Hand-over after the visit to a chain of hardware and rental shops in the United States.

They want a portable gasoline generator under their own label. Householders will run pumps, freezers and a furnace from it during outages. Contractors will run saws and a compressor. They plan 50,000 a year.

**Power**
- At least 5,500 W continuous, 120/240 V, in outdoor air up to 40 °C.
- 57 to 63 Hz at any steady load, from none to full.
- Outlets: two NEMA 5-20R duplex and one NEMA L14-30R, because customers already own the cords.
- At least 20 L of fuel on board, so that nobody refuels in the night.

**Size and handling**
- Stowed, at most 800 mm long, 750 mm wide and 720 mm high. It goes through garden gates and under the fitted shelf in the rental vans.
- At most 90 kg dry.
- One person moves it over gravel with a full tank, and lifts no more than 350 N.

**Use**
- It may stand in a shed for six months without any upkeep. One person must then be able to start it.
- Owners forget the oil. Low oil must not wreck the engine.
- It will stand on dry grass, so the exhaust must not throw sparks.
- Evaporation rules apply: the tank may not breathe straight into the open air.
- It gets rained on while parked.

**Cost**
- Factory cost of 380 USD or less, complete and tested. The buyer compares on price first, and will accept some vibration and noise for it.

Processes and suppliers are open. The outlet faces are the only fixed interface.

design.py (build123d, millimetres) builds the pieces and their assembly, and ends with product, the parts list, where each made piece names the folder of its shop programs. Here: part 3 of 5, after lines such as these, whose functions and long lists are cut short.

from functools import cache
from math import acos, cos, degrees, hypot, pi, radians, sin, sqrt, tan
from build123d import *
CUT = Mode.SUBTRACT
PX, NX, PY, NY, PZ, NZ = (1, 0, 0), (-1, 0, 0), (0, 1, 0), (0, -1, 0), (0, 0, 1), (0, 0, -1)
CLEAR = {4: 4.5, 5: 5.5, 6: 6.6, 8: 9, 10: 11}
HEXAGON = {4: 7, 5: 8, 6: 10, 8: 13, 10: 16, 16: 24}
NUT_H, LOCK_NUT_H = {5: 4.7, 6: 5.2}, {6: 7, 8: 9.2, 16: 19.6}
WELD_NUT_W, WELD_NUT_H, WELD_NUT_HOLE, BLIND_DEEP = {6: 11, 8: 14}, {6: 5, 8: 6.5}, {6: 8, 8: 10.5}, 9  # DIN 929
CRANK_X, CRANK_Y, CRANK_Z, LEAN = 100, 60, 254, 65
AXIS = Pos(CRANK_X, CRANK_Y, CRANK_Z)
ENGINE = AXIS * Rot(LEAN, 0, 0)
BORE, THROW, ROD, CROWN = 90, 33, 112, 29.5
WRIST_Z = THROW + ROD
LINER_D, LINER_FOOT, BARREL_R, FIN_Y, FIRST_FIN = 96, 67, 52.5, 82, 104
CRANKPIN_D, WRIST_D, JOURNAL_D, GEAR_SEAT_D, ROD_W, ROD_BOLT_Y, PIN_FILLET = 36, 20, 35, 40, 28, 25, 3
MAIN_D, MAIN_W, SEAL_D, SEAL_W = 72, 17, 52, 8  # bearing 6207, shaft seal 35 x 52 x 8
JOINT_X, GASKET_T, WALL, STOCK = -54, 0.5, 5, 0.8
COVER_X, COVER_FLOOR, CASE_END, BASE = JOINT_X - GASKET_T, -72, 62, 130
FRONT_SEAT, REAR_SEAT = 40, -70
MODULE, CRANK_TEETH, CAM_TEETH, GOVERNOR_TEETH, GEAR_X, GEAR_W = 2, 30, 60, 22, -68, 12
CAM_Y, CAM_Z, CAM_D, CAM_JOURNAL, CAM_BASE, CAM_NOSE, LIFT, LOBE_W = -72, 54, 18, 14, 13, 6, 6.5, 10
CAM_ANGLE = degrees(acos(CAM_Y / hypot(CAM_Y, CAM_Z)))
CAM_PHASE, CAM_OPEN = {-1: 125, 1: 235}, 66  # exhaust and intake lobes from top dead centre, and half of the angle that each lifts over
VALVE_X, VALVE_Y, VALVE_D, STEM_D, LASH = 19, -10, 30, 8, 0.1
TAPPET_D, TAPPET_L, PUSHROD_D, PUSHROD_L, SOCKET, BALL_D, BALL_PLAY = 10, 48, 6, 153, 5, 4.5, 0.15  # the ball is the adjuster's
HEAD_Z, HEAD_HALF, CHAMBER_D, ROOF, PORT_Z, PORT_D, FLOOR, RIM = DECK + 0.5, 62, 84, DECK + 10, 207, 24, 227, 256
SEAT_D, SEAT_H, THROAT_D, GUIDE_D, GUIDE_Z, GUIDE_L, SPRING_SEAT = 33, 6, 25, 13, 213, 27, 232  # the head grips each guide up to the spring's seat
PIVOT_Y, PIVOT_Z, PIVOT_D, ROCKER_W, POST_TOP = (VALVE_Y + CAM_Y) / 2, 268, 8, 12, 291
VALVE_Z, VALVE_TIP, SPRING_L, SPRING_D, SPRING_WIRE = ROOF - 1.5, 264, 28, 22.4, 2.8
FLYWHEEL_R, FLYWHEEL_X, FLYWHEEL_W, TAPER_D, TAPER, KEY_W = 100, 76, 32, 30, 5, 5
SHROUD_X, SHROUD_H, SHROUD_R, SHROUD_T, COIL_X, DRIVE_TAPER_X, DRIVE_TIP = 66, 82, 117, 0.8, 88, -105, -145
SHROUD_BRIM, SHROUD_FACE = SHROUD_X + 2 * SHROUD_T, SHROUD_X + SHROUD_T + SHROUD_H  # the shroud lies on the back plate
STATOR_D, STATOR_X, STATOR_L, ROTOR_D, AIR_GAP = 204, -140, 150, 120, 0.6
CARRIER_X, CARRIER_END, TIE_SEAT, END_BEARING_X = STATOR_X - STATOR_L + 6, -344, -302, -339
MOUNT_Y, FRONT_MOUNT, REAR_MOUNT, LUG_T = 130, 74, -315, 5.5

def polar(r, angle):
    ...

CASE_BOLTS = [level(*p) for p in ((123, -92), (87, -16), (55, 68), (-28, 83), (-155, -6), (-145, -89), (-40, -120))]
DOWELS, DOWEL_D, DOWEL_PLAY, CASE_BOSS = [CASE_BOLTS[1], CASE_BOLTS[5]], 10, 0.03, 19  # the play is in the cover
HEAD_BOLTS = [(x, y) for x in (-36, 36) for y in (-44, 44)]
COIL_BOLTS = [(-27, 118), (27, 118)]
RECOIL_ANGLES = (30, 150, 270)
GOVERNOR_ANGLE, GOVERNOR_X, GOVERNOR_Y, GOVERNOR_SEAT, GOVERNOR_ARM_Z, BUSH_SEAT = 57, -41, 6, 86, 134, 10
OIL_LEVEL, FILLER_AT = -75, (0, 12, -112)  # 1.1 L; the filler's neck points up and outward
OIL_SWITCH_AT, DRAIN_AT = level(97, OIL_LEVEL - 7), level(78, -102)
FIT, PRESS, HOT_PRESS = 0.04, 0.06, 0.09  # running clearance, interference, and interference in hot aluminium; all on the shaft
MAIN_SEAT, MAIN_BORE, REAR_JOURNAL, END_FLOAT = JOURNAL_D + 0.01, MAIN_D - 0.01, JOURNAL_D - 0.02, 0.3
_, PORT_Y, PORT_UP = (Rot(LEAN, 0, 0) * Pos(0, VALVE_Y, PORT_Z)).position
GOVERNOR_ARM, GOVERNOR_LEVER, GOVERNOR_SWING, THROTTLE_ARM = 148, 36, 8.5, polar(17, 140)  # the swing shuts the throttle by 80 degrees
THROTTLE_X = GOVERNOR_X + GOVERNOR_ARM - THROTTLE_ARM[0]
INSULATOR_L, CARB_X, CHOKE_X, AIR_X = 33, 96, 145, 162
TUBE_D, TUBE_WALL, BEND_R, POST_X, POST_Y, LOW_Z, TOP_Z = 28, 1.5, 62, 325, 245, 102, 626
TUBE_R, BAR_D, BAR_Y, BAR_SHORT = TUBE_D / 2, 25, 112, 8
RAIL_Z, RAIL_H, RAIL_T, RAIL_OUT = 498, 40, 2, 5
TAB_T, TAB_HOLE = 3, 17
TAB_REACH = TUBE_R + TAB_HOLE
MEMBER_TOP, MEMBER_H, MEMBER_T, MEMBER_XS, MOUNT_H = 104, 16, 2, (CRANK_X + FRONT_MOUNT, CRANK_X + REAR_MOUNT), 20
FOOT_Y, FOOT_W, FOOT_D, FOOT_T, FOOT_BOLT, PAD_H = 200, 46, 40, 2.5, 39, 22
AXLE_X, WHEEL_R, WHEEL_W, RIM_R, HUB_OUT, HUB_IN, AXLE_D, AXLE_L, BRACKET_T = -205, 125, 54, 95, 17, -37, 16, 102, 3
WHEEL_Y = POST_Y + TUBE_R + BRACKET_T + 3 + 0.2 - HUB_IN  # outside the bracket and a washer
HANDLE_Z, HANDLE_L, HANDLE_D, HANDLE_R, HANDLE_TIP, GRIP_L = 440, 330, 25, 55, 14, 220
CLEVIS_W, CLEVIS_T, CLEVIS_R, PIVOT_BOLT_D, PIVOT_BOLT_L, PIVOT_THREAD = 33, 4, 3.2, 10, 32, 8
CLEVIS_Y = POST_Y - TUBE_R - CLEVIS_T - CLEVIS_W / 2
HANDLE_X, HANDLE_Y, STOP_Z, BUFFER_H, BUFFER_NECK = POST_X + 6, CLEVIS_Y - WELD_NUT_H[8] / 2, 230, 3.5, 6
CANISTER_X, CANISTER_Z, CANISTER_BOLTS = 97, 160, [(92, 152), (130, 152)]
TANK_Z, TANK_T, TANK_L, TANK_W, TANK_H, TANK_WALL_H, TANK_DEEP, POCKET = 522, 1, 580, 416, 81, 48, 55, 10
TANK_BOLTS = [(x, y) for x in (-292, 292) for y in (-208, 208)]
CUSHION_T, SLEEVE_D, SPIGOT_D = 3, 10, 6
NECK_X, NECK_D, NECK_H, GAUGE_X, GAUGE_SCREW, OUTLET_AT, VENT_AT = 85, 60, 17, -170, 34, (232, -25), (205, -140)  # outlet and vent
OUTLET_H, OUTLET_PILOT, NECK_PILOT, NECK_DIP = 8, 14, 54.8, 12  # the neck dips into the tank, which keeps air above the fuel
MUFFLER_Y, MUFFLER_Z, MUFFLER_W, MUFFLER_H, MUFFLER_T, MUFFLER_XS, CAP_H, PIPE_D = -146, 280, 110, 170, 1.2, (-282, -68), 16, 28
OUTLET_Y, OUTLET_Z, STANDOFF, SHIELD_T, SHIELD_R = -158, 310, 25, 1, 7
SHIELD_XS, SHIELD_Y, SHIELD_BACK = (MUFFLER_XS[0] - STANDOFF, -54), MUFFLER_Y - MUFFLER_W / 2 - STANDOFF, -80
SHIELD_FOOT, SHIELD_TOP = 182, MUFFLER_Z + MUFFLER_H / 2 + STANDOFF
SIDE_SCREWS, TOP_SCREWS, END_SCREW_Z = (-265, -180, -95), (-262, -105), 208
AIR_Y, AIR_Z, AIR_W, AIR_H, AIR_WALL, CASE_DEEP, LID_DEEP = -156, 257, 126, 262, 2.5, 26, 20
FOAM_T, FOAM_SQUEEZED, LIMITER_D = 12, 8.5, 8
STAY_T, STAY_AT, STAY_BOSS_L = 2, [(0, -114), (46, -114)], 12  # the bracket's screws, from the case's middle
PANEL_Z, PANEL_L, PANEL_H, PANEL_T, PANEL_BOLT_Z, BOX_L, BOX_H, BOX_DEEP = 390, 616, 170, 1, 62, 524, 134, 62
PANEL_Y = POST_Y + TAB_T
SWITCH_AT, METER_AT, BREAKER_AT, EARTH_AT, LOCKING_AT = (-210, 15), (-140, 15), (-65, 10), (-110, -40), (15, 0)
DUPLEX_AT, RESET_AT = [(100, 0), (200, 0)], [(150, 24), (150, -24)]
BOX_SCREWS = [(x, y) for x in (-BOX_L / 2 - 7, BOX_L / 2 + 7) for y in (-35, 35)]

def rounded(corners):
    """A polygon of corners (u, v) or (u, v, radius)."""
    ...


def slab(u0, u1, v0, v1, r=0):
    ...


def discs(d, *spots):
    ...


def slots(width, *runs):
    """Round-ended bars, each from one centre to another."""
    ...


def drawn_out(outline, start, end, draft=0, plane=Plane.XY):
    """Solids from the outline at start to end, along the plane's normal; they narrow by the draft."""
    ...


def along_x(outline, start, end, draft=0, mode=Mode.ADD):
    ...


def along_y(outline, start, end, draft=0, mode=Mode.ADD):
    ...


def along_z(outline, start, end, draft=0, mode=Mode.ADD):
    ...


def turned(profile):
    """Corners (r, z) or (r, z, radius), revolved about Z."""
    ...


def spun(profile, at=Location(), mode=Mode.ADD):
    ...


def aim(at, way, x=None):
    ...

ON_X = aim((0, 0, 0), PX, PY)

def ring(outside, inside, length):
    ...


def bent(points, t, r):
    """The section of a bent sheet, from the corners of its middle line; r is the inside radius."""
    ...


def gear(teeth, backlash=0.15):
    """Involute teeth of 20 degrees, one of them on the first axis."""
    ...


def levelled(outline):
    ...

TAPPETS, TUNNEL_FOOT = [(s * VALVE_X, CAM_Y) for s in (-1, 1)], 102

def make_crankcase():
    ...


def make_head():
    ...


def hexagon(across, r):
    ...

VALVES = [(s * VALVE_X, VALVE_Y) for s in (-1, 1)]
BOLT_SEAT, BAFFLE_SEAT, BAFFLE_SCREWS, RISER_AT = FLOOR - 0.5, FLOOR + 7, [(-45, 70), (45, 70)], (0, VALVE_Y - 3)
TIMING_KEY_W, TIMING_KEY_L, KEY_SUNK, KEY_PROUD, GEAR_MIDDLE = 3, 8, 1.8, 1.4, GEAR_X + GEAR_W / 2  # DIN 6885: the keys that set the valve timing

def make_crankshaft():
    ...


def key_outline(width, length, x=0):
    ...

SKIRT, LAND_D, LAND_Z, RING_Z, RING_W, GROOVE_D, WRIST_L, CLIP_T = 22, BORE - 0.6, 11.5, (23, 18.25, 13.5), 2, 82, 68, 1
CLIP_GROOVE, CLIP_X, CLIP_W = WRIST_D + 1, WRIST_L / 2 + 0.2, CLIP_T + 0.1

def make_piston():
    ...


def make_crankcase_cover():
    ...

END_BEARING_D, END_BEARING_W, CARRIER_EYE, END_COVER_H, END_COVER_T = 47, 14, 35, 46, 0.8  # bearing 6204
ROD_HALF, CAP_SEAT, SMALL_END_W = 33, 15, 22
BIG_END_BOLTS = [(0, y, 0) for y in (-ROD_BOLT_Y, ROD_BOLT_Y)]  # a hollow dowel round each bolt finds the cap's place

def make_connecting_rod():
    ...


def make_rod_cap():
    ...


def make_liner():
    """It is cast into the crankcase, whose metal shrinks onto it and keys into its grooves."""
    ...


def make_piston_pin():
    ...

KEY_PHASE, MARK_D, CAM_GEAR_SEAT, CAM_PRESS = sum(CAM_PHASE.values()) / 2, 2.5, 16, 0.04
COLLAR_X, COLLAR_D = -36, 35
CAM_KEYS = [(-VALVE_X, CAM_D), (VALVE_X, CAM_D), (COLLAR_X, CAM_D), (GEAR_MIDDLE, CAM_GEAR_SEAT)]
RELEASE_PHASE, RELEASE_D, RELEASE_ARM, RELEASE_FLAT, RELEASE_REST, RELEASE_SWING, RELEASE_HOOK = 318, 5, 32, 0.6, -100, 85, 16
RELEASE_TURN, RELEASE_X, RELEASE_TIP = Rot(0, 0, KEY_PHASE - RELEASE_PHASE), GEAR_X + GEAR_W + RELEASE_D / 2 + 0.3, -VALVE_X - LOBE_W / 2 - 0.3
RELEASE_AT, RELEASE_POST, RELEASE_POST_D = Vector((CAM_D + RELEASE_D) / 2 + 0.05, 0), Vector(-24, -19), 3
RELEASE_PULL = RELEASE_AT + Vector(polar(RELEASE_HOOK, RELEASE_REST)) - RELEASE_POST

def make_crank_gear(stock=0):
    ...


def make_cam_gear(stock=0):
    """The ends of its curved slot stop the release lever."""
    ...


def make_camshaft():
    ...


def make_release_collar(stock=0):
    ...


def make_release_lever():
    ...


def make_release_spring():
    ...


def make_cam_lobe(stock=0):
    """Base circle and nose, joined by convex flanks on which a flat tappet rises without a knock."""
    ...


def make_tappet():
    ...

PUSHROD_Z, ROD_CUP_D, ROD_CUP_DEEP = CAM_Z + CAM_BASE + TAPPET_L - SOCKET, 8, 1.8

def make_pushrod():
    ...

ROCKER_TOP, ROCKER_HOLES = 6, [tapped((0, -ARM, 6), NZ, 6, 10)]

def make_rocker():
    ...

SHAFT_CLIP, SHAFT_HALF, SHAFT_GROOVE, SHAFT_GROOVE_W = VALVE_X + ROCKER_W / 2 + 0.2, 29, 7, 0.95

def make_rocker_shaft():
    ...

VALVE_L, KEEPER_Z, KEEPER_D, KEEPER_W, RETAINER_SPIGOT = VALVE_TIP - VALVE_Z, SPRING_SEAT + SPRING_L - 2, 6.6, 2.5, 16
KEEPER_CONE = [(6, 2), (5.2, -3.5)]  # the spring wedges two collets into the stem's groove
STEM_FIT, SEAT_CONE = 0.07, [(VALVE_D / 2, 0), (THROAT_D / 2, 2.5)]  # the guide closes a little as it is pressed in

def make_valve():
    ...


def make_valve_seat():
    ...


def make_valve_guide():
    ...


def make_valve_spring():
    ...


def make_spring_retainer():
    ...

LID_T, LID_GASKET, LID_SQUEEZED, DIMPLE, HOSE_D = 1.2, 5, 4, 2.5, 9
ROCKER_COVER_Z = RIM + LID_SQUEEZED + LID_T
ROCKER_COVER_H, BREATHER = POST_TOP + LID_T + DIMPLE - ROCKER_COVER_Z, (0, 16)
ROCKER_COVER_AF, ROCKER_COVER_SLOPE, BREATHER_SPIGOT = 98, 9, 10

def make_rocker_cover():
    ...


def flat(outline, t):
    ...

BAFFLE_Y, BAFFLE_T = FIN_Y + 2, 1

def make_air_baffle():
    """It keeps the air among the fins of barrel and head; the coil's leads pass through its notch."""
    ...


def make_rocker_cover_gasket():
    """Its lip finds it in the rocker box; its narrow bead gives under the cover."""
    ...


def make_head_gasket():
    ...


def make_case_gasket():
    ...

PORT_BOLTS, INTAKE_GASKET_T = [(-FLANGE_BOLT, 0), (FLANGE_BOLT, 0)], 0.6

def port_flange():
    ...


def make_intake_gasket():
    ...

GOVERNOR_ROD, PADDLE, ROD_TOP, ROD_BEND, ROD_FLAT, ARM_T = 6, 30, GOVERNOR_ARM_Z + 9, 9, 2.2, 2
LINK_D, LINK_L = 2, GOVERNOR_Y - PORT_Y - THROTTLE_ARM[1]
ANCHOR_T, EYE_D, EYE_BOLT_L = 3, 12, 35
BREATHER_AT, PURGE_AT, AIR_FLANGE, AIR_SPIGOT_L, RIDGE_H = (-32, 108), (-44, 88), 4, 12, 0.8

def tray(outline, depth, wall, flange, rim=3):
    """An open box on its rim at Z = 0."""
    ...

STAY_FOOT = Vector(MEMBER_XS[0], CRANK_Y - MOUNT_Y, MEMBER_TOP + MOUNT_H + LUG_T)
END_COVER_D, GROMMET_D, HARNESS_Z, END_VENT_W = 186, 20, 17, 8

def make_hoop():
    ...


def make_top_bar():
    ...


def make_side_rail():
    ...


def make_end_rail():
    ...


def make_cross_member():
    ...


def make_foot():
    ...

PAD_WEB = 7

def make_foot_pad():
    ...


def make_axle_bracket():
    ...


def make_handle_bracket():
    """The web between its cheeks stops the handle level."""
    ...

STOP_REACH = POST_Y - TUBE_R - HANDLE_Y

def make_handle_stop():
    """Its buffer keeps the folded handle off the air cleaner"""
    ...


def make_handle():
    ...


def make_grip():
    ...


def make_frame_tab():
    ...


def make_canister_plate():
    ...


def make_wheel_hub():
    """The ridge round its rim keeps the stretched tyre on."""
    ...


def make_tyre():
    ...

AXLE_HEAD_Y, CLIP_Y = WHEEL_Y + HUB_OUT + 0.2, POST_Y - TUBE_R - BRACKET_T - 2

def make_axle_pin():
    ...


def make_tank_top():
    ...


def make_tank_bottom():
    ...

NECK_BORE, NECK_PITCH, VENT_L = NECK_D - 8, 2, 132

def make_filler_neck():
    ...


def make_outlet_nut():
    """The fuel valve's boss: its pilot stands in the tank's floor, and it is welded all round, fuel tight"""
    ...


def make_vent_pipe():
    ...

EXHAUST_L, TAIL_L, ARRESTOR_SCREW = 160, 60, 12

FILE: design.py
def make_shield_end():
    x, top, left, right = SHIELD_XS[0] - SHIELD_T / 2, SHIELD_TOP - SHIELD_T / 2, SHIELD_Y + SHIELD_R, SHIELD_BACK - SHIELD_R - 1
    runs = []
    for h in (END_SCREW_Z + 18 * k for k in range(-1, 10)):
        gap, at = (27, OUTLET_Y) if abs(h - OUTLET_Z) < 26 else (18, MUFFLER_Y) if h == END_SCREW_Z else (0, 0)
        ends = [left + 10, *([at - gap, at + gap] if gap else []), right - 10]
        runs += [((a, h), (b, h)) for a, b in zip(ends[::2], ends[1::2])]
    with BuildPart() as p:
        along_y(bent([(x, SHIELD_FOOT), (x, top), (x + 20, top)], SHIELD_T, 3), left, right)
        along_x(slab(SHIELD_Y - SHIELD_T, SHIELD_BACK, SHIELD_FOOT, top - 6, 3), x - SHIELD_T / 2, x + SHIELD_T / 2)
        along_x(slots(8, *runs) + discs(36, (OUTLET_Y, OUTLET_Z)) + discs(7, (MUFFLER_Y, END_SCREW_Z)), x - 2, x + 2, mode=CUT)
    return p.part


# Control panel, drawn as seen from the front with Z toward the user
PANEL_BOLTS = [(s * (POST_X - TAB_REACH), z) for s in (-1, 1) for z in (-PANEL_BOLT_Z, PANEL_BOLT_Z)]
UNIT_SCREWS = [(x, y + s * reach) for (x, y), reach in ((BREAKER_AT, 26), (LOCKING_AT, 41.5), *[(at, 41.5) for at in DUPLEX_AT]) for s in (-1, 1)]
HARNESS_AT, WIRE_D = (225, -45), 3.5  # 12 AWG, 105 C


def make_panel():
    edge = (PANEL_H - PANEL_T) / 2
    with BuildPart() as p:
        along_x(bent([(-edge, -14), (-edge, PANEL_T / 2), (edge, PANEL_T / 2), (edge, -14)], PANEL_T, 2), -PANEL_L / 2, PANEL_L / 2)
        with BuildSketch(Plane.XY.offset(-1)):
            for spots, w, h in (([SWITCH_AT], 19.2, 12.9), ([METER_AT], 56.2, 28.2), ([BREAKER_AT], 32, 30), (DUPLEX_AT, 34, 67.5)):
                with Locations(*spots):
                    RectangleRounded(w, h, 0.5)
            for d, spots in ((7, PANEL_BOLTS), (CLEAR[4], UNIT_SCREWS + BOX_SCREWS), (41, [LOCKING_AT]), (10.2, RESET_AT), (CLEAR[6], [EARTH_AT])):
                add(discs(d, *spots))
        extrude(amount=3, mode=CUT)
    return p.part


def make_panel_box():
    with BuildPart() as p:
        add(tray(slab(-BOX_L / 2, BOX_L / 2, -BOX_H / 2, BOX_H / 2, 14), BOX_DEEP, 2.5, 4))
        along_z(discs(10, *BOX_SCREWS), 0, 16, 1)
        along_z(slots(2.5, *[((x, y), (x * 0.97, y)) for x, y in BOX_SCREWS]) - slab(2 - BOX_L / 2, BOX_L / 2 - 2, -BOX_H, BOX_H), 0, 14, 1)
        along_z(discs(3.3, *BOX_SCREWS), 0, 14, 0.5, CUT)
        along_z(discs(GROMMET_D, (HARNESS_AT[0], -HARNESS_AT[1])), BOX_DEEP - 2.5, BOX_DEEP, 1, CUT)
    return p.part


# Bought pieces, outside only
def hexagon_bar(across, start, end):
    along_z(hexagon(across, 0), start, end)


@cache
def bolt(m, length):
    with BuildPart() as p:
        along_z(discs(m), -length, 0)
        hexagon_bar(HEXAGON[m], 0, {5: 3.5, 6: 4, 8: 5.3, 10: 6.4}[m])
    return p.part


@cache
def cap_screw(m, length):
    with BuildPart() as p:
        along_z(discs(m), -length, 0)
        along_z(discs({8: 13, 10: 16}[m]), 0, m)
        along_z(hexagon(m - 2, 0), m / 2, m, mode=CUT)
    return p.part


ADJUSTER_L, ADJUSTER_NECK = 16, 3.5


def adjuster():
    """It stands on its ball, in the pushrod's cup"""
    r = BALL_D / 2
    with BuildPart() as p:
        spun([(0, r), (r - 0.3, r), (r - 0.3, ADJUSTER_NECK), (3, ADJUSTER_NECK), (3, ADJUSTER_L), (0, ADJUSTER_L)])
        with Locations((0, 0, r)):
            Sphere(r)
        along_z(hexagon(3, 0), ADJUSTER_L - 6, ADJUSTER_L, mode=CUT)
    return p.part


@cache
def pan_screw(d, length):
    with BuildPart() as p:
        spun([(0, -length), (d / 2, -length), (d / 2, 0), (4, 0), (4, 3.1, 1.5), (0, 3.1)])
    return p.part

@cache
def nut(m, height=None, across=None):
    with BuildPart() as p:
        along_z(hexagon(across or HEXAGON[m], 0) - discs(m), 0, height or NUT_H[m])
    return p.part


def lock_nut(m):
    return nut(m, LOCK_NUT_H[m])


def welded_nut(m):
    return nut(m, WELD_NUT_H[m], WELD_NUT_W[m])


def blind_nut(m):
    with BuildPart() as p:
        hexagon_bar(WELD_NUT_W[m], 0, BLIND_DEEP + 1.5)
        along_z(discs(m), 0, BLIND_DEEP, mode=CUT)
    return p.part


def e_clip(groove, outside, t):
    return flat(discs(outside) - discs(groove) - slab(0, outside, -0.42 * groove, 0.42 * groove), t)


def collet():
    stem, foot = (STEM_D - STEM_FIT) / 2, KEEPER_Z - SPRING_SEAT - SPRING_L
    with BuildPart() as p:
        spun([*KEEPER_CONE, (stem, KEEPER_CONE[1][1]), (stem, foot), (KEEPER_D / 2, foot), (KEEPER_D / 2, foot + KEEPER_W), (stem, foot + KEEPER_W), (stem, KEEPER_CONE[0][1])])
        along_z(slab(-10, 10, -10, 0.4), -5, 5, mode=CUT)
    return p.part


def split_ring(outside, inside, t, gap):
    return flat(discs(outside) - discs(inside) - slab(0, outside, -gap / 2, gap / 2), t)


def bearing(bore, outside, width, balls=0):
    race = (bore + 0.32 * (outside - bore)) / 2
    track = lambda r: [(r, 0), *[(r, width / 2 - balls), (r + balls, width / 2), (r, width / 2 + balls)] * bool(balls), (r, width)]
    return turned([(bore / 2, 0), *track(race), (bore / 2, width)]), turned([(outside / 2, 0), *track(race + 0.05), (outside / 2, width)])


def plug(thread, length, head, height):
    with BuildPart() as p:
        along_z(discs(thread), -length, 0)
        along_z(discs(head + 4), 0, 2)
        hexagon_bar(head, 2, height)
    return p.part


def dipstick():
    with BuildPart() as p:
        add(plug(20, 14, 19, 14))
        along_z(slab(-1, 1, -4, 4), -14, -54)
    return p.part


def oil_switch():
    with BuildPart() as p:
        add(plug(20, 14, 22, 10))
        spun([(0, -14), (4, -14), (4, -20), (8, -20), (8, -50, 3), (0, -50)])
    return p.part


def breather():
    """Gauze and reed lie in its body, which stands in a grommet."""
    r = GROMMET_D / 2 - 2.8
    with BuildPart() as p:
        spun([(0, -16), (r - 1, -16), (r + 1, -4.5), (r + 1, -LID_T - 2), (r, -LID_T - 2), (r, 2), (10, 2), (10, 4), (r, 4), (r, 15, 2), (0, 15)])
        along_x(discs(BREATHER_SPIGOT, (0, BREATHER_TIP[2])), 0, BREATHER_TIP[0])
    return p.part


BREATHER_TIP = (26, 0, 9.5)


def vent_valve():
    """On the vent pipe, under the tank's top: its float shuts the vent when fuel reaches it, or when the set tips over."""
    with BuildPart() as p:
        spun([(SPIGOT_D / 2 + 0.05, -8), (5, -8), (5, 0), (11, 2), (11, 22, 3), (0, 22), (0, 0), (SPIGOT_D / 2 + 0.05, 0)])
    return p.part


def buffer():
    r = BUFFER_NECK / 2
    with BuildPart() as p:
        spun([(0, -2.5), (r - 1, -2.5), (r + 1, 0), (r, 0), (r, BRACKET_T), (7, BRACKET_T), (7, BRACKET_T + BUFFER_H, 2), (0, BRACKET_T + BUFFER_H)])
    return p.part


def tube_plug():
    """It keeps rain out of the handle, whose ends point up"""
    r, grip = HANDLE_D / 2, HANDLE_D / 2 - TUBE_WALL + 0.4
    with BuildPart() as p:
        spun([(0, -8), (grip - 1.5, -8), (grip, -6), (grip, 0), (r, 0), (r, 2.5, 2), (0, 2.5)])
    return p.part


def spark_plug():
    with BuildPart() as p:
        add(plug(14, 19, 16, 14))
        spun([(0, 14), (5, 14), (5, 48), (3, 48), (3, 56), (0, 56)])
        along_z(discs(2.5), -22, -19)
    return p.part


def plug_cap():
    with BuildPart() as p:
        spun([(3, 56), (0, 56), (0, 66), (8, 66, 3), (8, 36), (4.85, 36), (4.85, 48), (3, 48)])
        along_y(discs(11, (0, 59)), 5, 28)
    return p.part


def ignition_coil():
    with BuildPart() as p:
        along_x(slab(-36, 36, 94, 130, 4) - discs(2 * FLYWHEEL_R + 0.8) - discs(CLEAR[6], *COIL_BOLTS), COIL_X, COIL_X + 14)
        along_x(slab(-16, 16, 105, 138, 6), COIL_X - 6, COIL_X + 22)
    return p.part


def magnet():
    with BuildPart() as p:
        spun([(0, -6), (2, -6), (2, 0), (8, 0), (8, 5), (0, 5)])
    return p.part


ROPE_WAY = Vector(0.75, -0.25, 0.6).normalized()
ROPE_EYE = Vector(SHROUD_FACE + 40, -48, 72)
LOUVRE_W, LOUVRE_ANGLES = 7, range(0, 360, 15)  # the fan draws the engine's cooling air through them and past the reel


def recoil_starter():
    with BuildPart() as p:
        spun([(85.5, 0), (104, 0), (104, 2), (87, 2), (80, 46, 10), (0, 46), (0, 44.5), (78.5, 44.5, 8.5)], Pos(SHROUD_FACE, 0, 0) * ON_X)
        along_x(slots(LOUVRE_W, *[(polar(42, a), polar(66, a)) for a in LOUVRE_ANGLES]), SHROUD_FACE + 46, SHROUD_FACE + 40, mode=CUT)
        side_louvre, = drawn_out(slots(LOUVRE_W, ((SHROUD_FACE + 11, 0), (SHROUD_FACE + 30, 0))), 75, 90)
        add([Rot(a, 0, 0) * side_louvre for a in LOUVRE_ANGLES], mode=CUT)
        along_x(discs(44), SHROUD_FACE - 14, SHROUD_FACE + 46)  # hub
        along_x(discs(116), SHROUD_FACE + 22, SHROUD_FACE + 36)  # reel
        along_x(slab(-5, 5, -28, 28), SHROUD_FACE - 14, SHROUD_FACE - 8)  # pawls, at rest
        along_x(discs(CLEAR[6], *[polar(96, a) for a in RECOIL_ANGLES]), SHROUD_X, 200, mode=CUT)
        spun([(0, -24), (12, -24), (9, 0), (0, 0)], aim(ROPE_EYE, ROPE_WAY))
        spun([(0, -8), (4.1, -8), (4.1, 0), (0, 0)], aim(ROPE_EYE, ROPE_WAY), CUT)
    return p.part


def starter_grip():
    with BuildPart() as p:
        spun([(0, -7.5), (4, -7.5), (4, 0), (8, 0), (10, 22), (0, 22)])
        along_y(slab(-40, 40, 18, 36, 8), -10, 10)
    return p.part


FUEL_INLET, CARB_TOP = (THROTTLE_X + 16, 13, 48), 36


def carburettor():
    with BuildPart() as p:
        for x0, x1 in ((CARB_X, CARB_X + 6), (AIR_X - GASKET_T - 6, AIR_X - GASKET_T)):
            along_x(Rot(0, 0, LEAN) * port_flange(), x0, x1)
        along_x(discs(38), CARB_X, AIR_X - GASKET_T)
        spun([(0, -64), (22, -64, 6), (22, -34), (25, -34), (25, -28), (14, -28), (14, 0), (0, 0)], Pos(THROTTLE_X + 8, 0, 0))
        along_z(discs(14, (THROTTLE_X, 0)), 0, GOVERNOR_ARM_Z - PORT_UP - 6)
        along_z(slab(THROTTLE_X - 8, CHOKE_X + 8, -20, 20, 3), 0, CARB_TOP)
        along_z(discs(SPIGOT_D, FUEL_INLET[:2]), CARB_TOP, FUEL_INLET[2])
        along_x(discs(PORT_D) + Rot(0, 0, LEAN) * discs(CLEAR[6], *PORT_BOLTS), CARB_X, AIR_X, mode=CUT)
        along_z(discs(6.06, (THROTTLE_X, 0), (CHOKE_X, 0)), -18, 80, mode=CUT)
    return p.part


def throttle():
    top = GOVERNOR_ARM_Z - PORT_UP
    with BuildPart() as p:
        along_z(discs(6), -17.8, top)
        along_y(discs(PORT_D - 0.6), -0.5, 0.5)
        along_z(discs(10), top - 5.8, top)
        along_z(slots(7, ((0, 0), THROTTLE_ARM)) - discs(LINK_D + 0.1, THROTTLE_ARM), top, top + ARM_T)
    return p.part


def choke():
    with BuildPart() as p:
        along_z(discs(6), -17.8, CARB_TOP + 0.2)
        along_y(discs(PORT_D - 0.6), -0.5, 0.5)
        along_z(slots(9, ((0, 0), polar(32, -70))), CARB_TOP + 0.2, CARB_TOP + 3)
    return p.part


def governor_unit():
    """Its pin, its gear with the flyweights, and the sleeve that they push."""
    with BuildPart() as pin:
        spun([(0, -10), (3, -10), (3, 14.2), (4, 14.2), (4, 15), (3, 15), (3, 24), (0, 24)])
    with BuildPart() as wheel:
        along_z(gear(GOVERNOR_TEETH) - discs(6.06), 2, 14)
        along_z(discs(12) - discs(6.06), 0.2, 2)
        along_z(slab(-17, -7, -6, 6) + slab(7, 17, -6, 6), 14, 22)
    with BuildPart() as sleeve:
        spun([(3.03, 15), (5, 15), (5, 26), (0, 26), (0, 24.2), (3.03, 24.2)])
    return pin.part, wheel.part, sleeve.part


def stator():
    with BuildPart() as p:
        end, bore = STATOR_X - STATOR_L, ROTOR_D / 2 + AIR_GAP
        spun([(bore, STATOR_X), (66, STATOR_X), (66, STATOR_X + 26, 8), (86, STATOR_X + 26, 8), (86, STATOR_X), (STATOR_D / 2, STATOR_X),
              (STATOR_D / 2, end), (86, end), (86, end - 26, 8), (66, end - 26, 8), (66, end), (bore, end)], ON_X)
    return p.part


def rotor():
    mouth, shoulder = DRIVE_TAPER_X - 3, END_BEARING_X + END_BEARING_W
    with BuildPart() as p:
        along_x(discs(ROTOR_D) & slab(-40, 40, -70, 70), STATOR_X - 4, STATOR_X - STATOR_L + 4)
        along_x(slab(-52, 52, -27, 27, 12), STATOR_X + 10, STATOR_X - STATOR_L - 8)
        spun([(0, mouth), (20, mouth), (20, -300), (18, -300), (18, shoulder + 2), (13, shoulder + 2), (13, shoulder), (10, shoulder), (10, END_BEARING_X + 0.5), (0, END_BEARING_X + 0.5)], ON_X)
        # The fan's blades face the windings: it draws air through them and throws it out of the bell's slots
        spun([(20, mouth), (30, mouth), (42, mouth + 12), (80, mouth + 12), (80, mouth + 10), (43, mouth + 10), (31, mouth - 2), (20, mouth - 2)], ON_X)
        along_x(slots(2, *[(polar(45, a), polar(78, a)) for a in range(0, 360, 30)]), mouth + 10, mouth - 2)
        spun([(0, mouth), (TAPER_D / 2 - 1.5 / TAPER, mouth), (TAPER_D / 2 - 22 / TAPER, DRIVE_TAPER_X - 44), (5.25, DRIVE_TAPER_X - 44), (5.25, -350), (0, -350)], ON_X, CUT)
    return p.part


def carrier_unit(ears, screws, body, height):
    with BuildPart() as p:
        along_x(ears - discs(CLEAR[5], *screws), CARRIER_END, CARRIER_END - 4)
        along_x(levelled(body), CARRIER_END, CARRIER_END - height)
    return p.part


def brush_holder():
    with BuildPart() as p:
        along_x(slab(-8, 8, 33, 81, 3) - discs(CLEAR[5], (0, 74)), CARRIER_END, CARRIER_END - 4)
        along_x(slab(-8, 8, 33, 47), CARRIER_END, -303)
        along_x(slab(-8, 8, 22, 47), -322, -303)
        for x in (-319, -310):
            along_x(slab(-3, 3, 18, 22), x, x + 5)
    return p.part


def mount():
    with BuildPart() as p:
        spun([(0, -15), (4, -15), (4, 0), (18, 0), (18, 2), (16, MOUNT_H / 2, 12), (18, MOUNT_H - 2), (18, MOUNT_H), (4, MOUNT_H), (4, MOUNT_H + 18), (0, MOUNT_H + 18)])
    return p.part


def shoulder_screw():
    with BuildPart() as p:
        along_z(discs(8), -PIVOT_BOLT_L - PIVOT_THREAD, 0)
        along_z(discs(PIVOT_BOLT_D - FIT), -PIVOT_BOLT_L, 0)
        along_z(discs(16), 0, 7)
        along_z(hexagon(5, 0), 3, 7, mode=CUT)
    return p.part


def eye_bolt():
    with BuildPart() as p:
        along_z(discs(5), 4, EYE_BOLT_L)
        along_y(discs(EYE_D) - discs(5), -3, 3)
    return p.part


def hairpin():
    with BuildPart() as p:
        with BuildLine() as path:
            Line((0, -16), (0, 18))
            ThreePointArc((0, 18), (3, 21), (6, 18))
            Line((6, 18), (6, 12))
            Spline((6, 12), (9.2, 0), (6, -10), tangents=[(0, -1), (0, -1)])
        with BuildSketch(Plane((0, -16, 0), z_dir=PY)):
            Circle(1.25)
        sweep(path=path.wire())
    return p.part


CANISTER_PORTS = [(CANISTER_X + 92, y - POST_Y, CANISTER_Z + 15) for y in (25, 49)]


def canister():
    y = BRACKET_T / 2 - POST_Y
    with BuildPart() as p:
        along_x(slab(y, y + 68, CANISTER_Z - 40, CANISTER_Z + 40, 14), CANISTER_X - 72, CANISTER_X + 80)
        fillet(p.edges().group_by(Axis.X)[-1], 8)
        along_x(slab(y - 2, y + 70, CANISTER_Z - 42, CANISTER_Z + 42, 16), CANISTER_X - 80, CANISTER_X - 66)
        fillet(p.edges().group_by(Axis.X)[0], 4)
        along_x(slab(y - 3.5, y + 71.5, CANISTER_Z - 43.5, CANISTER_Z + 43.5, 17), CANISTER_X - 69, CANISTER_X - 64)  # the cap's seam, and its ribs
        along_x(slots(2, *[((y + 8, CANISTER_Z + z), (y + 60, CANISTER_Z + z)) for z in (-20, 0, 20)], ((y + 34, CANISTER_Z - 34), (y + 34, CANISTER_Z + 34))), CANISTER_X - 80, CANISTER_X - 83)
        along_x(discs(SPIGOT_D, *[at[1:] for at in CANISTER_PORTS]), CANISTER_X + 80, CANISTER_PORTS[0][0])
        along_y(discs(6, *CANISTER_BOLTS), y, y + 12, mode=CUT)
    return p.part


def fuel_cap():
    with BuildPart() as p:
        spun([(NECK_D / 2, -11), (40, -11), (39, 8, 4), (0, 10), (0, 0), (NECK_D / 2, 0)])
        along_z(discs(18, *[polar(46, a) for a in range(0, 360, 36)]), -11, 10, mode=CUT)
    return p.part


def fuel_gauge():
    with BuildPart() as p:
        along_z(slab(-24, 24, -42, 42, 6) - discs(CLEAR[6], (0, -GAUGE_SCREW), (0, GAUGE_SCREW)), 0, 4)
        along_z(slab(-14, 14, -25, 25, 5), 4, 8)
        along_z(discs(35), -30, 0)
    return p.part


def fuel_valve():
    """Its body and its lever."""
    with BuildPart() as body:
        spun([(0, 8), (5, 8), (5, 0), (9, 0), (9, -12), (13, -12), (13, -36), (10, -44), (0, -44)])
        along_y(discs(SPIGOT_D, (0, -24)), 0, -26)
        along_x(discs(12.06, (0, -24)) , 0, 13, mode=CUT)
        along_x(discs(14.06, (0, -24)), 0, 3, mode=CUT)
    with BuildPart() as lever:
        along_x(discs(12, (0, -24)), 0.05, 14)
        along_x(discs(14, (0, -24)), 0.05, 2.95)
        along_x(slots(12, ((0, -24), (0, -46))), 14, 18)
    return body.part, lever.part


def spark_arrestor():
    d = PIPE_D - 2 * TUBE_WALL - 0.3
    with BuildPart() as p:
        add(ring(d, d - 1, 20))
        along_z(discs(d) - discs(6, (0, 0), *[polar(7.8, a) for a in range(0, 360, 60)]), 0, 0.5)
        along_y(discs(CLEAR[4], (0, ARRESTOR_SCREW)), 0, d, mode=CUT)
    return p.part


def grommet(t):
    r = GROMMET_D / 2
    with BuildPart() as p:
        spun([(r - 3, -t - 2), (r + 2, -t - 2), (r + 2, -t), (r, -t), (r, 0), (r + 2, 0), (r + 2, 2), (r - 3, 2)])
    return p.part


def limiter():
    """It carries a carburettor bolt's load past the plastic."""
    with BuildPart() as p:
        spun([(3.2, -AIR_WALL), (LIMITER_D / 2, -AIR_WALL), (LIMITER_D / 2, 0), (7, 0), (7, 1), (3.2, 1)])
    return p.part


def lid_clip():
    return flat(slab(-1.8, 1.9, -4.4, 4.4, 0.8) - slab(-1.2, 1.3, -3 - RIDGE_H, 3 + RIDGE_H) - slab(-5, 0, -2.8, 2.8), 16)


def screwed_unit(face, body, deep, reach, cuts=None):
    """A unit behind the panel; its face stands through the cut-out."""
    with BuildPart() as p:
        along_z(body, -deep, 0)
        along_z(slots(12, ((0, -reach), (0, reach))), -10, 0)
        along_z(face, 0, 5)
        along_z(discs(4, (0, -reach), (0, reach)), -10, 0, mode=CUT)
        if cuts:
            along_z(cuts, 5, -12, mode=CUT)
    return p.part


def duplex_outlet():
    """NEMA 5-20R, twice."""
    socket = slab(-7.4, -5.4, -1, 8) + slab(-11, -5.4, 2.5, 4.5) + slab(5.4, 7.4, 0, 7) + discs(5.2, (0, -8.4))
    return screwed_unit(slab(-16.7, 16.7, -33.4, 33.4, 2), slab(-21, 21, -34, 34, 3), 30, 41.5, Pos(0, 19.5) * socket + Pos(0, -19.5) * socket)


def locking_outlet():
    """NEMA L14-30R."""
    blades = slots(2.6, *[(polar(12.7, a - 18), polar(12.7, a + 18)) for a in range(0, 360, 90)])
    return screwed_unit(discs(40), discs(52), 32, 41.5, blades)


FLAP_FRAME_T, FLAP_AT, COVERED_AT = 2, (50, 6), [LOCKING_AT, *DUPLEX_AT]


def outlet_cover():
    """Its frame lies under the outlet's screws; its flap springs shut, and its heels stop it level when open."""
    y, z = FLAP_AT
    with BuildPart() as frame:
        along_z(slab(-25, 25, -47, y + 6, 2) - slab(-20.5, 20.5, -34, 34, 2) - discs(CLEAR[4], (0, -41.5), (0, 41.5)), 0, FLAP_FRAME_T)
        for s in (-1, 1):
            along_x(slab(y - 4, y + 4, 1, z + 3.5) - discs(3.06, FLAP_AT), s * 20, s * 25)
    with BuildPart() as flap:
        along_z(slab(-24, 24, -36.5, 36.5, 3), FLAP_FRAME_T, 8)
        along_z(slab(-21.5, 21.5, -34.3, 34.3, 2), FLAP_FRAME_T, 6, mode=CUT)
        for s in (-1, 1):
            along_x(slab(35, y, 4, 8) + slab(35, y + 4, z, 8) + discs(7, FLAP_AT), s * 8, s * 19.9)
        along_x(discs(3, FLAP_AT), -25, 25)
    return frame.part, flap.part


def main_breaker():
    with BuildPart() as p:
        add(screwed_unit(slab(-15.7, 15.7, -14.7, 14.7, 1), slab(-19, 19, -32, 32, 2), 46, 26))
        along_x(slots(6, ((0, 4), (7, 15))), -14, 14)
    return p.part


def reset_breaker():
    with BuildPart() as p:
        along_z(slab(-8, 8, -14, 14, 2), -30, 0)
        spun([(0, 0), (5, 0), (5, 9), (3, 9), (3, 14), (0, 14)])
    return p.part


def snap_unit(w, h, deep):
    with BuildPart() as p:
        along_z(slab(-w / 2, w / 2, -h / 2, h / 2, 0.5), -deep, 0)
        along_z(slab(-w / 2 - 1, w / 2 + 1, -h / 2 - 1.15, h / 2 + 1.15, 1), 0, 2)
        along_y(rounded([(-w / 2 - 0.6, -PANEL_T), (-w / 2, -6), (w / 2, -6), (w / 2 + 0.6, -PANEL_T)]), -3, 3)
    return p.part


def on_x(x, spot=(0, 0), way=PX):
    return ENGINE * aim((x, *spot), way, PY)


def spot(place, *at):
    return tuple((place * Pos(*at)).position)


def heading(place, way):
    return (place * Pos(way)).position - place.position


if __name__ == "__main__":
    SIDES, FLIP = (-1, 1), Rot(180, 0, 0)

    CAM = (CAM_Y, CAM_Z)
    FLYWHEEL = ENGINE * aim((FLYWHEEL_X, 0, 0), PX, PZ)
    ROCKER_BOX = ENGINE * Pos(0, PIVOT_Y, 0)
    CAMSHAFT = on_x(0, CAM) * Rot(0, 0, 90 - KEY_PHASE)
    RELEASE = CAMSHAFT * RELEASE_TURN

    RELEASE_SPRING = RELEASE * Pos(0, 0, RELEASE_X) * aim(RELEASE_POST, RELEASE_PULL) * Pos(0, 0, RELEASE_POST_D / 2)
    BREATHER_PLACE = ROCKER_BOX * aim((BREATHER[0], ROCKER_COVER_AF / 2 - BREATHER[1] * tan(radians(ROCKER_COVER_SLOPE)), ROCKER_COVER_Z + BREATHER[1]), (0, *polar(1, ROCKER_COVER_SLOPE)), PX)
    HANDLE_STOP = aim((HANDLE_X - HANDLE_D / 2 - BUFFER_H - BRACKET_T, POST_Y - TUBE_R, STOP_Z), PX, PZ)
    GOVERNOR = AXIS * Pos(GOVERNOR_X, GOVERNOR_Y, 0)
    CARB = AXIS * Pos(0, PORT_Y, PORT_UP)
    AIR = Pos(CRANK_X + AIR_X + CASE_DEEP, AIR_Y, AIR_Z) * ON_X
    END_COVER = AXIS * aim((CARRIER_END, 0, 0), NX, NY)
    PANEL = aim((0, PANEL_Y, PANEL_Z), PY, NX)
    TANK, HANDLE = Pos(0, 0, TANK_Z + TANK_T), Pos(HANDLE_X, 0, HANDLE_Z)
    POCKET_Z, BOTTOM_Z, RAIL_TOP, MEMBER_Z = TANK_H - POCKET, TANK_Z - TANK_T - TANK_DEEP, RAIL_Z + RAIL_H / 2, MEMBER_TOP - MEMBER_H
    FUEL_VALVE = Pos(*OUTLET_AT, BOTTOM_Z - OUTLET_H)
    SPIGOTS = [(Vector(tip), Vector(way)) for tip, way in ((spot(FUEL_VALVE, 0, -26, -24), NY), (spot(CARB, *FUEL_INLET), PZ), ((*VENT_AT, BOTTOM_Z - 20), NZ), *[(at, PX) for at in CANISTER_PORTS],
                                                            *[(spot(AIR, *at, -CASE_DEEP - AIR_SPIGOT_L), NX) for at in (PURGE_AT, BREATHER_AT)], (spot(BREATHER_PLACE, *BREATHER_TIP), PX))]
    BONDING = Pos(MEMBER_XS[1] - FOOT_BOLT, FOOT_Y, MEMBER_Z + MEMBER_T)
    PORT = (VALVE_Y, PORT_Z)
    PORT_SCREWS = [(VALVE_Y + y, PORT_Z) for y, _ in PORT_BOLTS]
    MOUNTS = [(x, CRANK_Y + s * MOUNT_Y) for x in MEMBER_XS for s in SIDES]
    FEET = [Pos(MEMBER_XS[0], s * FOOT_Y, 0) for s in SIDES]
    WHEELS = [aim((AXLE_X, s * WHEEL_Y, WHEEL_R), (0, s, 0), PX) * Rot(0, 0, 20) for s in SIDES]
    END_TABS = [aim((a * POST_X, b * (POST_Y - TAB_REACH), RAIL_Z), (a, 0, 0), (0, b, 0)) for a in SIDES for b in SIDES]
    PANEL_TABS = [PANEL * Pos(x, y, -TAB_T) * Rot(0, 0, 0 if x > 0 else 180) for x, y in PANEL_BOLTS]
    STANDOFFS = [*[aim((x, SHIELD_Y, MUFFLER_Z), NY) for x in SIDE_SCREWS], *[Pos(x, MUFFLER_Y, SHIELD_TOP) for x in TOP_SCREWS], aim((SHIELD_XS[0], MUFFLER_Y, END_SCREW_Z), NX)]
    hoop, top_bar, side_rail, end_rail, member, tab = make_hoop(), make_top_bar(), make_side_rail(), make_end_rail(), make_cross_member(), make_frame_tab()
    hub, tyre, rocker, intake_gasket = make_wheel_hub(), make_tyre(), make_rocker(), make_intake_gasket()
    timing_key = flat(key_outline(TIMING_KEY_W, TIMING_KEY_L), TIMING_KEY_W)
    main_inner, main_outer = bearing(JOURNAL_D, MAIN_D, MAIN_W, 3)
    end_inner, end_outer = bearing(20, END_BEARING_D, END_BEARING_W)
    governor_pin, governor_gear, governor_sleeve = governor_unit()
    valve_body, valve_lever = fuel_valve()
    cover_frame, cover_flap = outlet_cover()
    assembly = Compound(children=[
        *[Rot(0, 0, a) * hoop for a in (0, 180)],  # Hoop
        *[Pos(0, s * BAR_Y, TOP_Z) * top_bar for s in SIDES],  # Top bar
        *[Rot(0, 0, a) * Pos(0, -POST_Y - RAIL_OUT, RAIL_Z) * side_rail for a in (0, 180)],  # Side rail
        *[Rot(0, 0, a) * Pos(0, -POST_X - TAB_T - RAIL_T, RAIL_Z) * end_rail for a in (-90, 90)],  # End rail
        *[Pos(x, 0, MEMBER_Z) * Rot(0, 0, 90) * member for x in MEMBER_XS],  # Cross member
        *[at * tab for at in END_TABS + PANEL_TABS],  # Frame tab
        *[at * FLIP * welded_nut(6) for at in END_TABS + PANEL_TABS],  # Tab nut
        *[at * Pos(0, 0, TAB_T + RAIL_T) * bolt(6, 12) for at in END_TABS],  # Rail bolt
        *[Pos(AXLE_X, s * POST_Y, WHEEL_R) * make_axle_bracket() for s in SIDES],  # Axle bracket
        *[HANDLE * Pos(0, s * CLEVIS_Y, 0) * make_handle_bracket() for s in SIDES],  # Handle bracket
        *[HANDLE * aim((0, s * (CLEVIS_Y + CLEVIS_W / 2), 0), (0, -s, 0), PX) * welded_nut(8) for s in SIDES],  # Pivot nut
        *[HANDLE * aim((0, s * (CLEVIS_Y + CLEVIS_W / 2 - WELD_NUT_H[8] - PIVOT_BOLT_L), 0), (0, -s, 0)) * shoulder_screw() for s in SIDES],  # Pivot bolt
        HANDLE_STOP * make_handle_stop(),  # Handle stop-1
        HANDLE_STOP * Pos(0, STOP_REACH, 0) * buffer(),  # Handle buffer-1
        HANDLE * make_handle(),  # Handle-1
        HANDLE * aim((0, -GRIP_L / 2, -HANDLE_L), PY) * make_grip(),  # Grip-1
        *[HANDLE * Pos(0, s * HANDLE_Y, HANDLE_TIP) * tube_plug() for s in SIDES],  # Handle plug
        aim((0, BRACKET_T / 2 - POST_Y, 0), NY, PX) * make_canister_plate(),  # Canister plate-1
        Pos() * canister(),  # Canister-1
        *[aim((x, -POST_Y - BRACKET_T / 2, z), NY) * bolt(6, 12) for x, z in CANISTER_BOLTS],  # Canister bolt
        *[at * Pos(0, 0, MEMBER_Z) * Rot(0, 0, 90) * FLIP * make_foot() for at in FEET],  # Foot
        *[at * Pos(s * FOOT_BOLT, 0, MEMBER_Z - FOOT_T) * FLIP * bolt(8, 16) for at in FEET for s in SIDES],  # Foot bolt
        *[at * Pos(s * FOOT_BOLT, 0, MEMBER_Z + MEMBER_T) * lock_nut(8) for at in FEET for s in SIDES],  # Foot nut
        *[at * Pos(0, 0, PAD_H) * FLIP * make_foot_pad() for at in FEET],  # Foot pad
        *[at * Pos(0, 0, PAD_H - PAD_WEB) * FLIP * ring(18, 6.4, 1.6) for at in FEET],  # Pad washer
        *[at * Pos(0, 0, PAD_H - PAD_WEB - 1.6) * FLIP * bolt(6, 20) for at in FEET],  # Pad bolt
        *[at * Pos(0, 0, PAD_H + FOOT_T) * lock_nut(6) for at in FEET],  # Pad nut
        *[at * hub for at in WHEELS],  # Wheel hub
        *[at * tyre for at in WHEELS],  # Tyre
        *[aim((AXLE_X, s * AXLE_HEAD_Y, WHEEL_R), (0, s, 0), PZ) * make_axle_pin() for s in SIDES],  # Axle pin
        *[aim((AXLE_X, s * (POST_Y + TUBE_R + BRACKET_T), WHEEL_R), (0, s, 0)) * ring(30, 17, 3) for s in SIDES],  # Wheel washer
        *[aim((AXLE_X, s * CLIP_Y, WHEEL_R), PY, PZ) * hairpin() for s in SIDES],  # Hairpin clip
        *[Pos(*at, MEMBER_TOP) * mount() for at in MOUNTS],  # Mount
        *[Pos(*at, MEMBER_TOP - MEMBER_T) * FLIP * lock_nut(8) for at in MOUNTS],  # Lower mount nut
        *[Pos(*at, STAY_FOOT.Z + STAY_T * (k == 0)) * lock_nut(8) for k, at in enumerate(MOUNTS)],  # Upper mount nut
        TANK * make_tank_top(),  # Tank top-1
        Pos(0, 0, TANK_Z - TANK_T) * FLIP * make_tank_bottom(),  # Tank bottom-1
        TANK * Pos(NECK_X, 0, POCKET_Z) * make_filler_neck(),  # Filler neck-1
        TANK * Pos(NECK_X, 0, POCKET_Z + NECK_H) * fuel_cap(),  # Fuel cap-1
        TANK * Pos(GAUGE_X, 0, POCKET_Z) * fuel_gauge(),  # Fuel gauge-1
        *[TANK * Pos(GAUGE_X, s * GAUGE_SCREW, POCKET_Z - TANK_T) * FLIP * blind_nut(6) for s in SIDES],  # Gauge nut
        *[TANK * Pos(GAUGE_X, s * GAUGE_SCREW, POCKET_Z + 4) * bolt(6, 12) for s in SIDES],  # Gauge bolt
        Pos(*VENT_AT, BOTTOM_Z - 20) * make_vent_pipe(),  # Vent pipe-1
        Pos(*VENT_AT, BOTTOM_Z - 20 + VENT_L) * vent_valve(),  # Vent valve-1
        FUEL_VALVE * make_outlet_nut(),  # Outlet nut-1
        FUEL_VALVE * valve_body,  # Fuel valve-1
        FUEL_VALVE * valve_lever,  # Fuel valve lever-1
        *[Pos(*at, RAIL_TOP - RAIL_T) * FLIP * welded_nut(6) for at in TANK_BOLTS],  # Rail nut
        *[Pos(*at, z - 0.25) * ring(20, SLEEVE_D - 0.5, CUSHION_T + 0.5) for z in (RAIL_TOP, TANK_Z + TANK_T) for at in TANK_BOLTS],  # Tank cushion
        *[Pos(*at, RAIL_TOP) * ring(SLEEVE_D, 6.4, 2 * (CUSHION_T + TANK_T)) for at in TANK_BOLTS],  # Tank sleeve
        *[TANK * Pos(*at, CUSHION_T) * ring(18, 6.4, 1.6) for at in TANK_BOLTS],  # Tank washer
        *[TANK * Pos(*at, CUSHION_T + 1.6) * bolt(6, 20) for at in TANK_BOLTS],  # Tank bolt
        ENGINE * make_crankcase(),  # Crankcase-1
        ENGINE * Pos(0, 0, LINER_FOOT) * make_liner(),  # Liner-1
        ENGINE * make_crankcase_cover(),  # Crankcase cover-1
        on_x(COVER_X) * make_case_gasket(),  # Case gasket-1
        *[at * ring(DOWEL_D, 8.3, 10) for at in [*[on_x(JOINT_X - 6, p) for p in DOWELS], *[ENGINE * Pos(p) * Pos(0, 0, THROW - 6) for p in BIG_END_BOLTS]]],  # Dowel
        *[on_x(COVER_FLOOR - 4, at, NX) * cap_screw(8, 40) for at in CASE_BOLTS],  # Cover bolt
        ENGINE * aim(FILLER_AT, PY) * dipstick(),  # Oil filler plug-1
        on_x(COVER_FLOOR - 16, OIL_SWITCH_AT, NX) * oil_switch(),  # Oil switch-1
        on_x(COVER_FLOOR - 16, DRAIN_AT, NX) * plug(10, 14, 13, 8),  # Drain plug-1
        *[on_x(x) * main_outer for x in (FRONT_SEAT, REAR_SEAT - MAIN_W)],  # Main bearing
        *[on_x(x) * main_inner for x in (FRONT_SEAT, REAR_SEAT - MAIN_W)],  # Main bearing inner ring
        *[on_x(x) * ring(SEAL_D, REAR_JOURNAL, SEAL_W) for x in (SHROUD_X - SEAL_W, REAR_SEAT - MAIN_W - SEAL_W - 2)],  # Oil seal
        ENGINE * make_crankshaft(),  # Crankshaft-1
        on_x(GEAR_X) * Rot(0, 0, CAM_ANGLE) * make_crank_gear(),  # Crank gear-1
        ENGINE * Pos(0, 0, THROW) * make_connecting_rod(),  # Connecting rod-1
        ENGINE * Pos(0, 0, THROW) * make_rod_cap(),  # Rod cap-1
        *[ENGINE * Pos(0, s * ROD_BOLT_Y, THROW - CAP_SEAT) * FLIP * cap_screw(8, 35) for s in SIDES],  # Rod bolt
        ENGINE * Pos(0, 0, WRIST_Z) * make_piston(),  # Piston-1
        on_x(-WRIST_L / 2, (0, WRIST_Z)) * make_piston_pin(),  # Piston pin-1
        *[on_x(s * (CLIP_X + 0.05), (0, WRIST_Z), (s, 0, 0)) * split_ring(CLIP_GROOVE, WRIST_D - 3.5, CLIP_T, 5) for s in SIDES],  # Pin clip
        *[ENGINE * Pos(0, 0, WRIST_Z + z + 0.03) * Rot(0, 0, 120 * k) * split_ring(BORE, GROOVE_D + 1, RING_W - 0.06, 0.4) for k, z in enumerate(RING_Z)],  # Piston ring
        CAMSHAFT * make_camshaft(),  # Camshaft-1
        CAMSHAFT * Pos(0, 0, GEAR_X) * make_cam_gear(),  # Cam gear-1
        *[CAMSHAFT * Pos(0, 0, s * VALVE_X) * Rot(0, 0, KEY_PHASE - CAM_PHASE[s]) * Rot(90 + 90 * s, 0, 0) * make_cam_lobe() for s in SIDES],  # Cam lobe
        *[at * timing_key for at in [*[CAMSHAFT * aim((d / 2 - KEY_SUNK, 0, z), PX, PZ) for z, d in CAM_KEYS], ENGINE * Pos(GEAR_MIDDLE, 0, GEAR_SEAT_D / 2 - KEY_SUNK)]],  # Timing key
        CAMSHAFT * Pos(0, 0, COLLAR_X) * make_release_collar(),  # Release collar-1
        RELEASE * Pos(RELEASE_AT) * Rot(0, 0, RELEASE_REST) * make_release_lever(),  # Release lever-1
        RELEASE * Pos(RELEASE_POST) * Pos(0, 0, GEAR_X + 2) * ring(RELEASE_POST_D, 1.8, 16),  # Release post-1
        RELEASE_SPRING * make_release_spring(),  # Release spring-1

        *[ENGINE * Pos(*at, CAM_Z + CAM_BASE) * make_tappet() for at in TAPPETS],  # Tappet
        *[ENGINE * Pos(*at, PUSHROD_Z) * make_pushrod() for at in TAPPETS],  # Pushrod
        ENGINE * Pos(0, 0, HEAD_Z) * make_head_gasket(),  # Head gasket-1
        ENGINE * make_head(),  # Cylinder head-1

        ENGINE * make_air_baffle(),  # Air baffle-1
        *[ENGINE * Pos(*at, BAFFLE_SEAT + BAFFLE_T) * bolt(5, 12) for at in BAFFLE_SCREWS],  # Baffle screw
        *[ENGINE * Pos(*at, BOLT_SEAT) * ring(25, 10.5, 4) for at in HEAD_BOLTS],  # Head washer
        *[ENGINE * Pos(*at, BOLT_SEAT + 4) * cap_screw(10, 75) for at in HEAD_BOLTS],  # Head bolt
        *[ENGINE * Pos(*at, ROOF) * make_valve_seat() for at in VALVES],  # Valve seat
        *[ENGINE * Pos(*at, GUIDE_Z) * make_valve_guide() for at in VALVES],  # Valve guide
        *[ENGINE * Pos(*at, VALVE_Z) * make_valve() for at in VALVES],  # Valve
        *[ENGINE * Pos(*at, SPRING_SEAT) * make_valve_spring() for at in VALVES],  # Valve spring
        *[ENGINE * Pos(*at, SPRING_SEAT + SPRING_L) * make_spring_retainer() for at in VALVES],  # Spring retainer
        *[ENGINE * Pos(*at, SPRING_SEAT + SPRING_L) * Rot(0, 0, a) * collet() for a in (0, 180) for at in VALVES],  # Valve keeper
        on_x(0, (PIVOT_Y, PIVOT_Z)) * make_rocker_shaft(),  # Rocker shaft-1
        *[on_x(s * SHAFT_CLIP, (PIVOT_Y, PIVOT_Z), (s, 0, 0)) * Rot(0, 0, -90 * s) * e_clip(SHAFT_GROOVE, 14, 0.9) for s in SIDES],  # Shaft clip
        *[ROCKER_BOX * Pos(s * VALVE_X, 0, PIVOT_Z) * rocker for s in SIDES],  # Rocker
        *[ENGINE * Pos(*at, PUSHROD_Z + PUSHROD_L) * adjuster() for at in TAPPETS],  # Adjuster
        *[ENGINE * Pos(*at, PIVOT_Z + ROCKER_TOP) * nut(6, 3) for at in TAPPETS],  # Jam nut
        ROCKER_BOX * Pos(0, 0, RIM - (LID_GASKET - LID_SQUEEZED) / 2) * make_rocker_cover_gasket(),  # Rocker cover gasket-1
        ROCKER_BOX * Pos(0, 0, ROCKER_COVER_Z) * make_rocker_cover(),  # Rocker cover-1
        BREATHER_PLACE * grommet(LID_T),  # Breather grommet-1
        BREATHER_PLACE * breather(),  # Breather-1
        ROCKER_BOX * Pos(0, 0, POST_TOP + LID_T) * ring(12, 6.2, 1.5),  # Rocker cover washer-1
        ROCKER_BOX * Pos(0, 0, POST_TOP + LID_T + 1.5) * bolt(6, 12),  # Rocker cover bolt-1
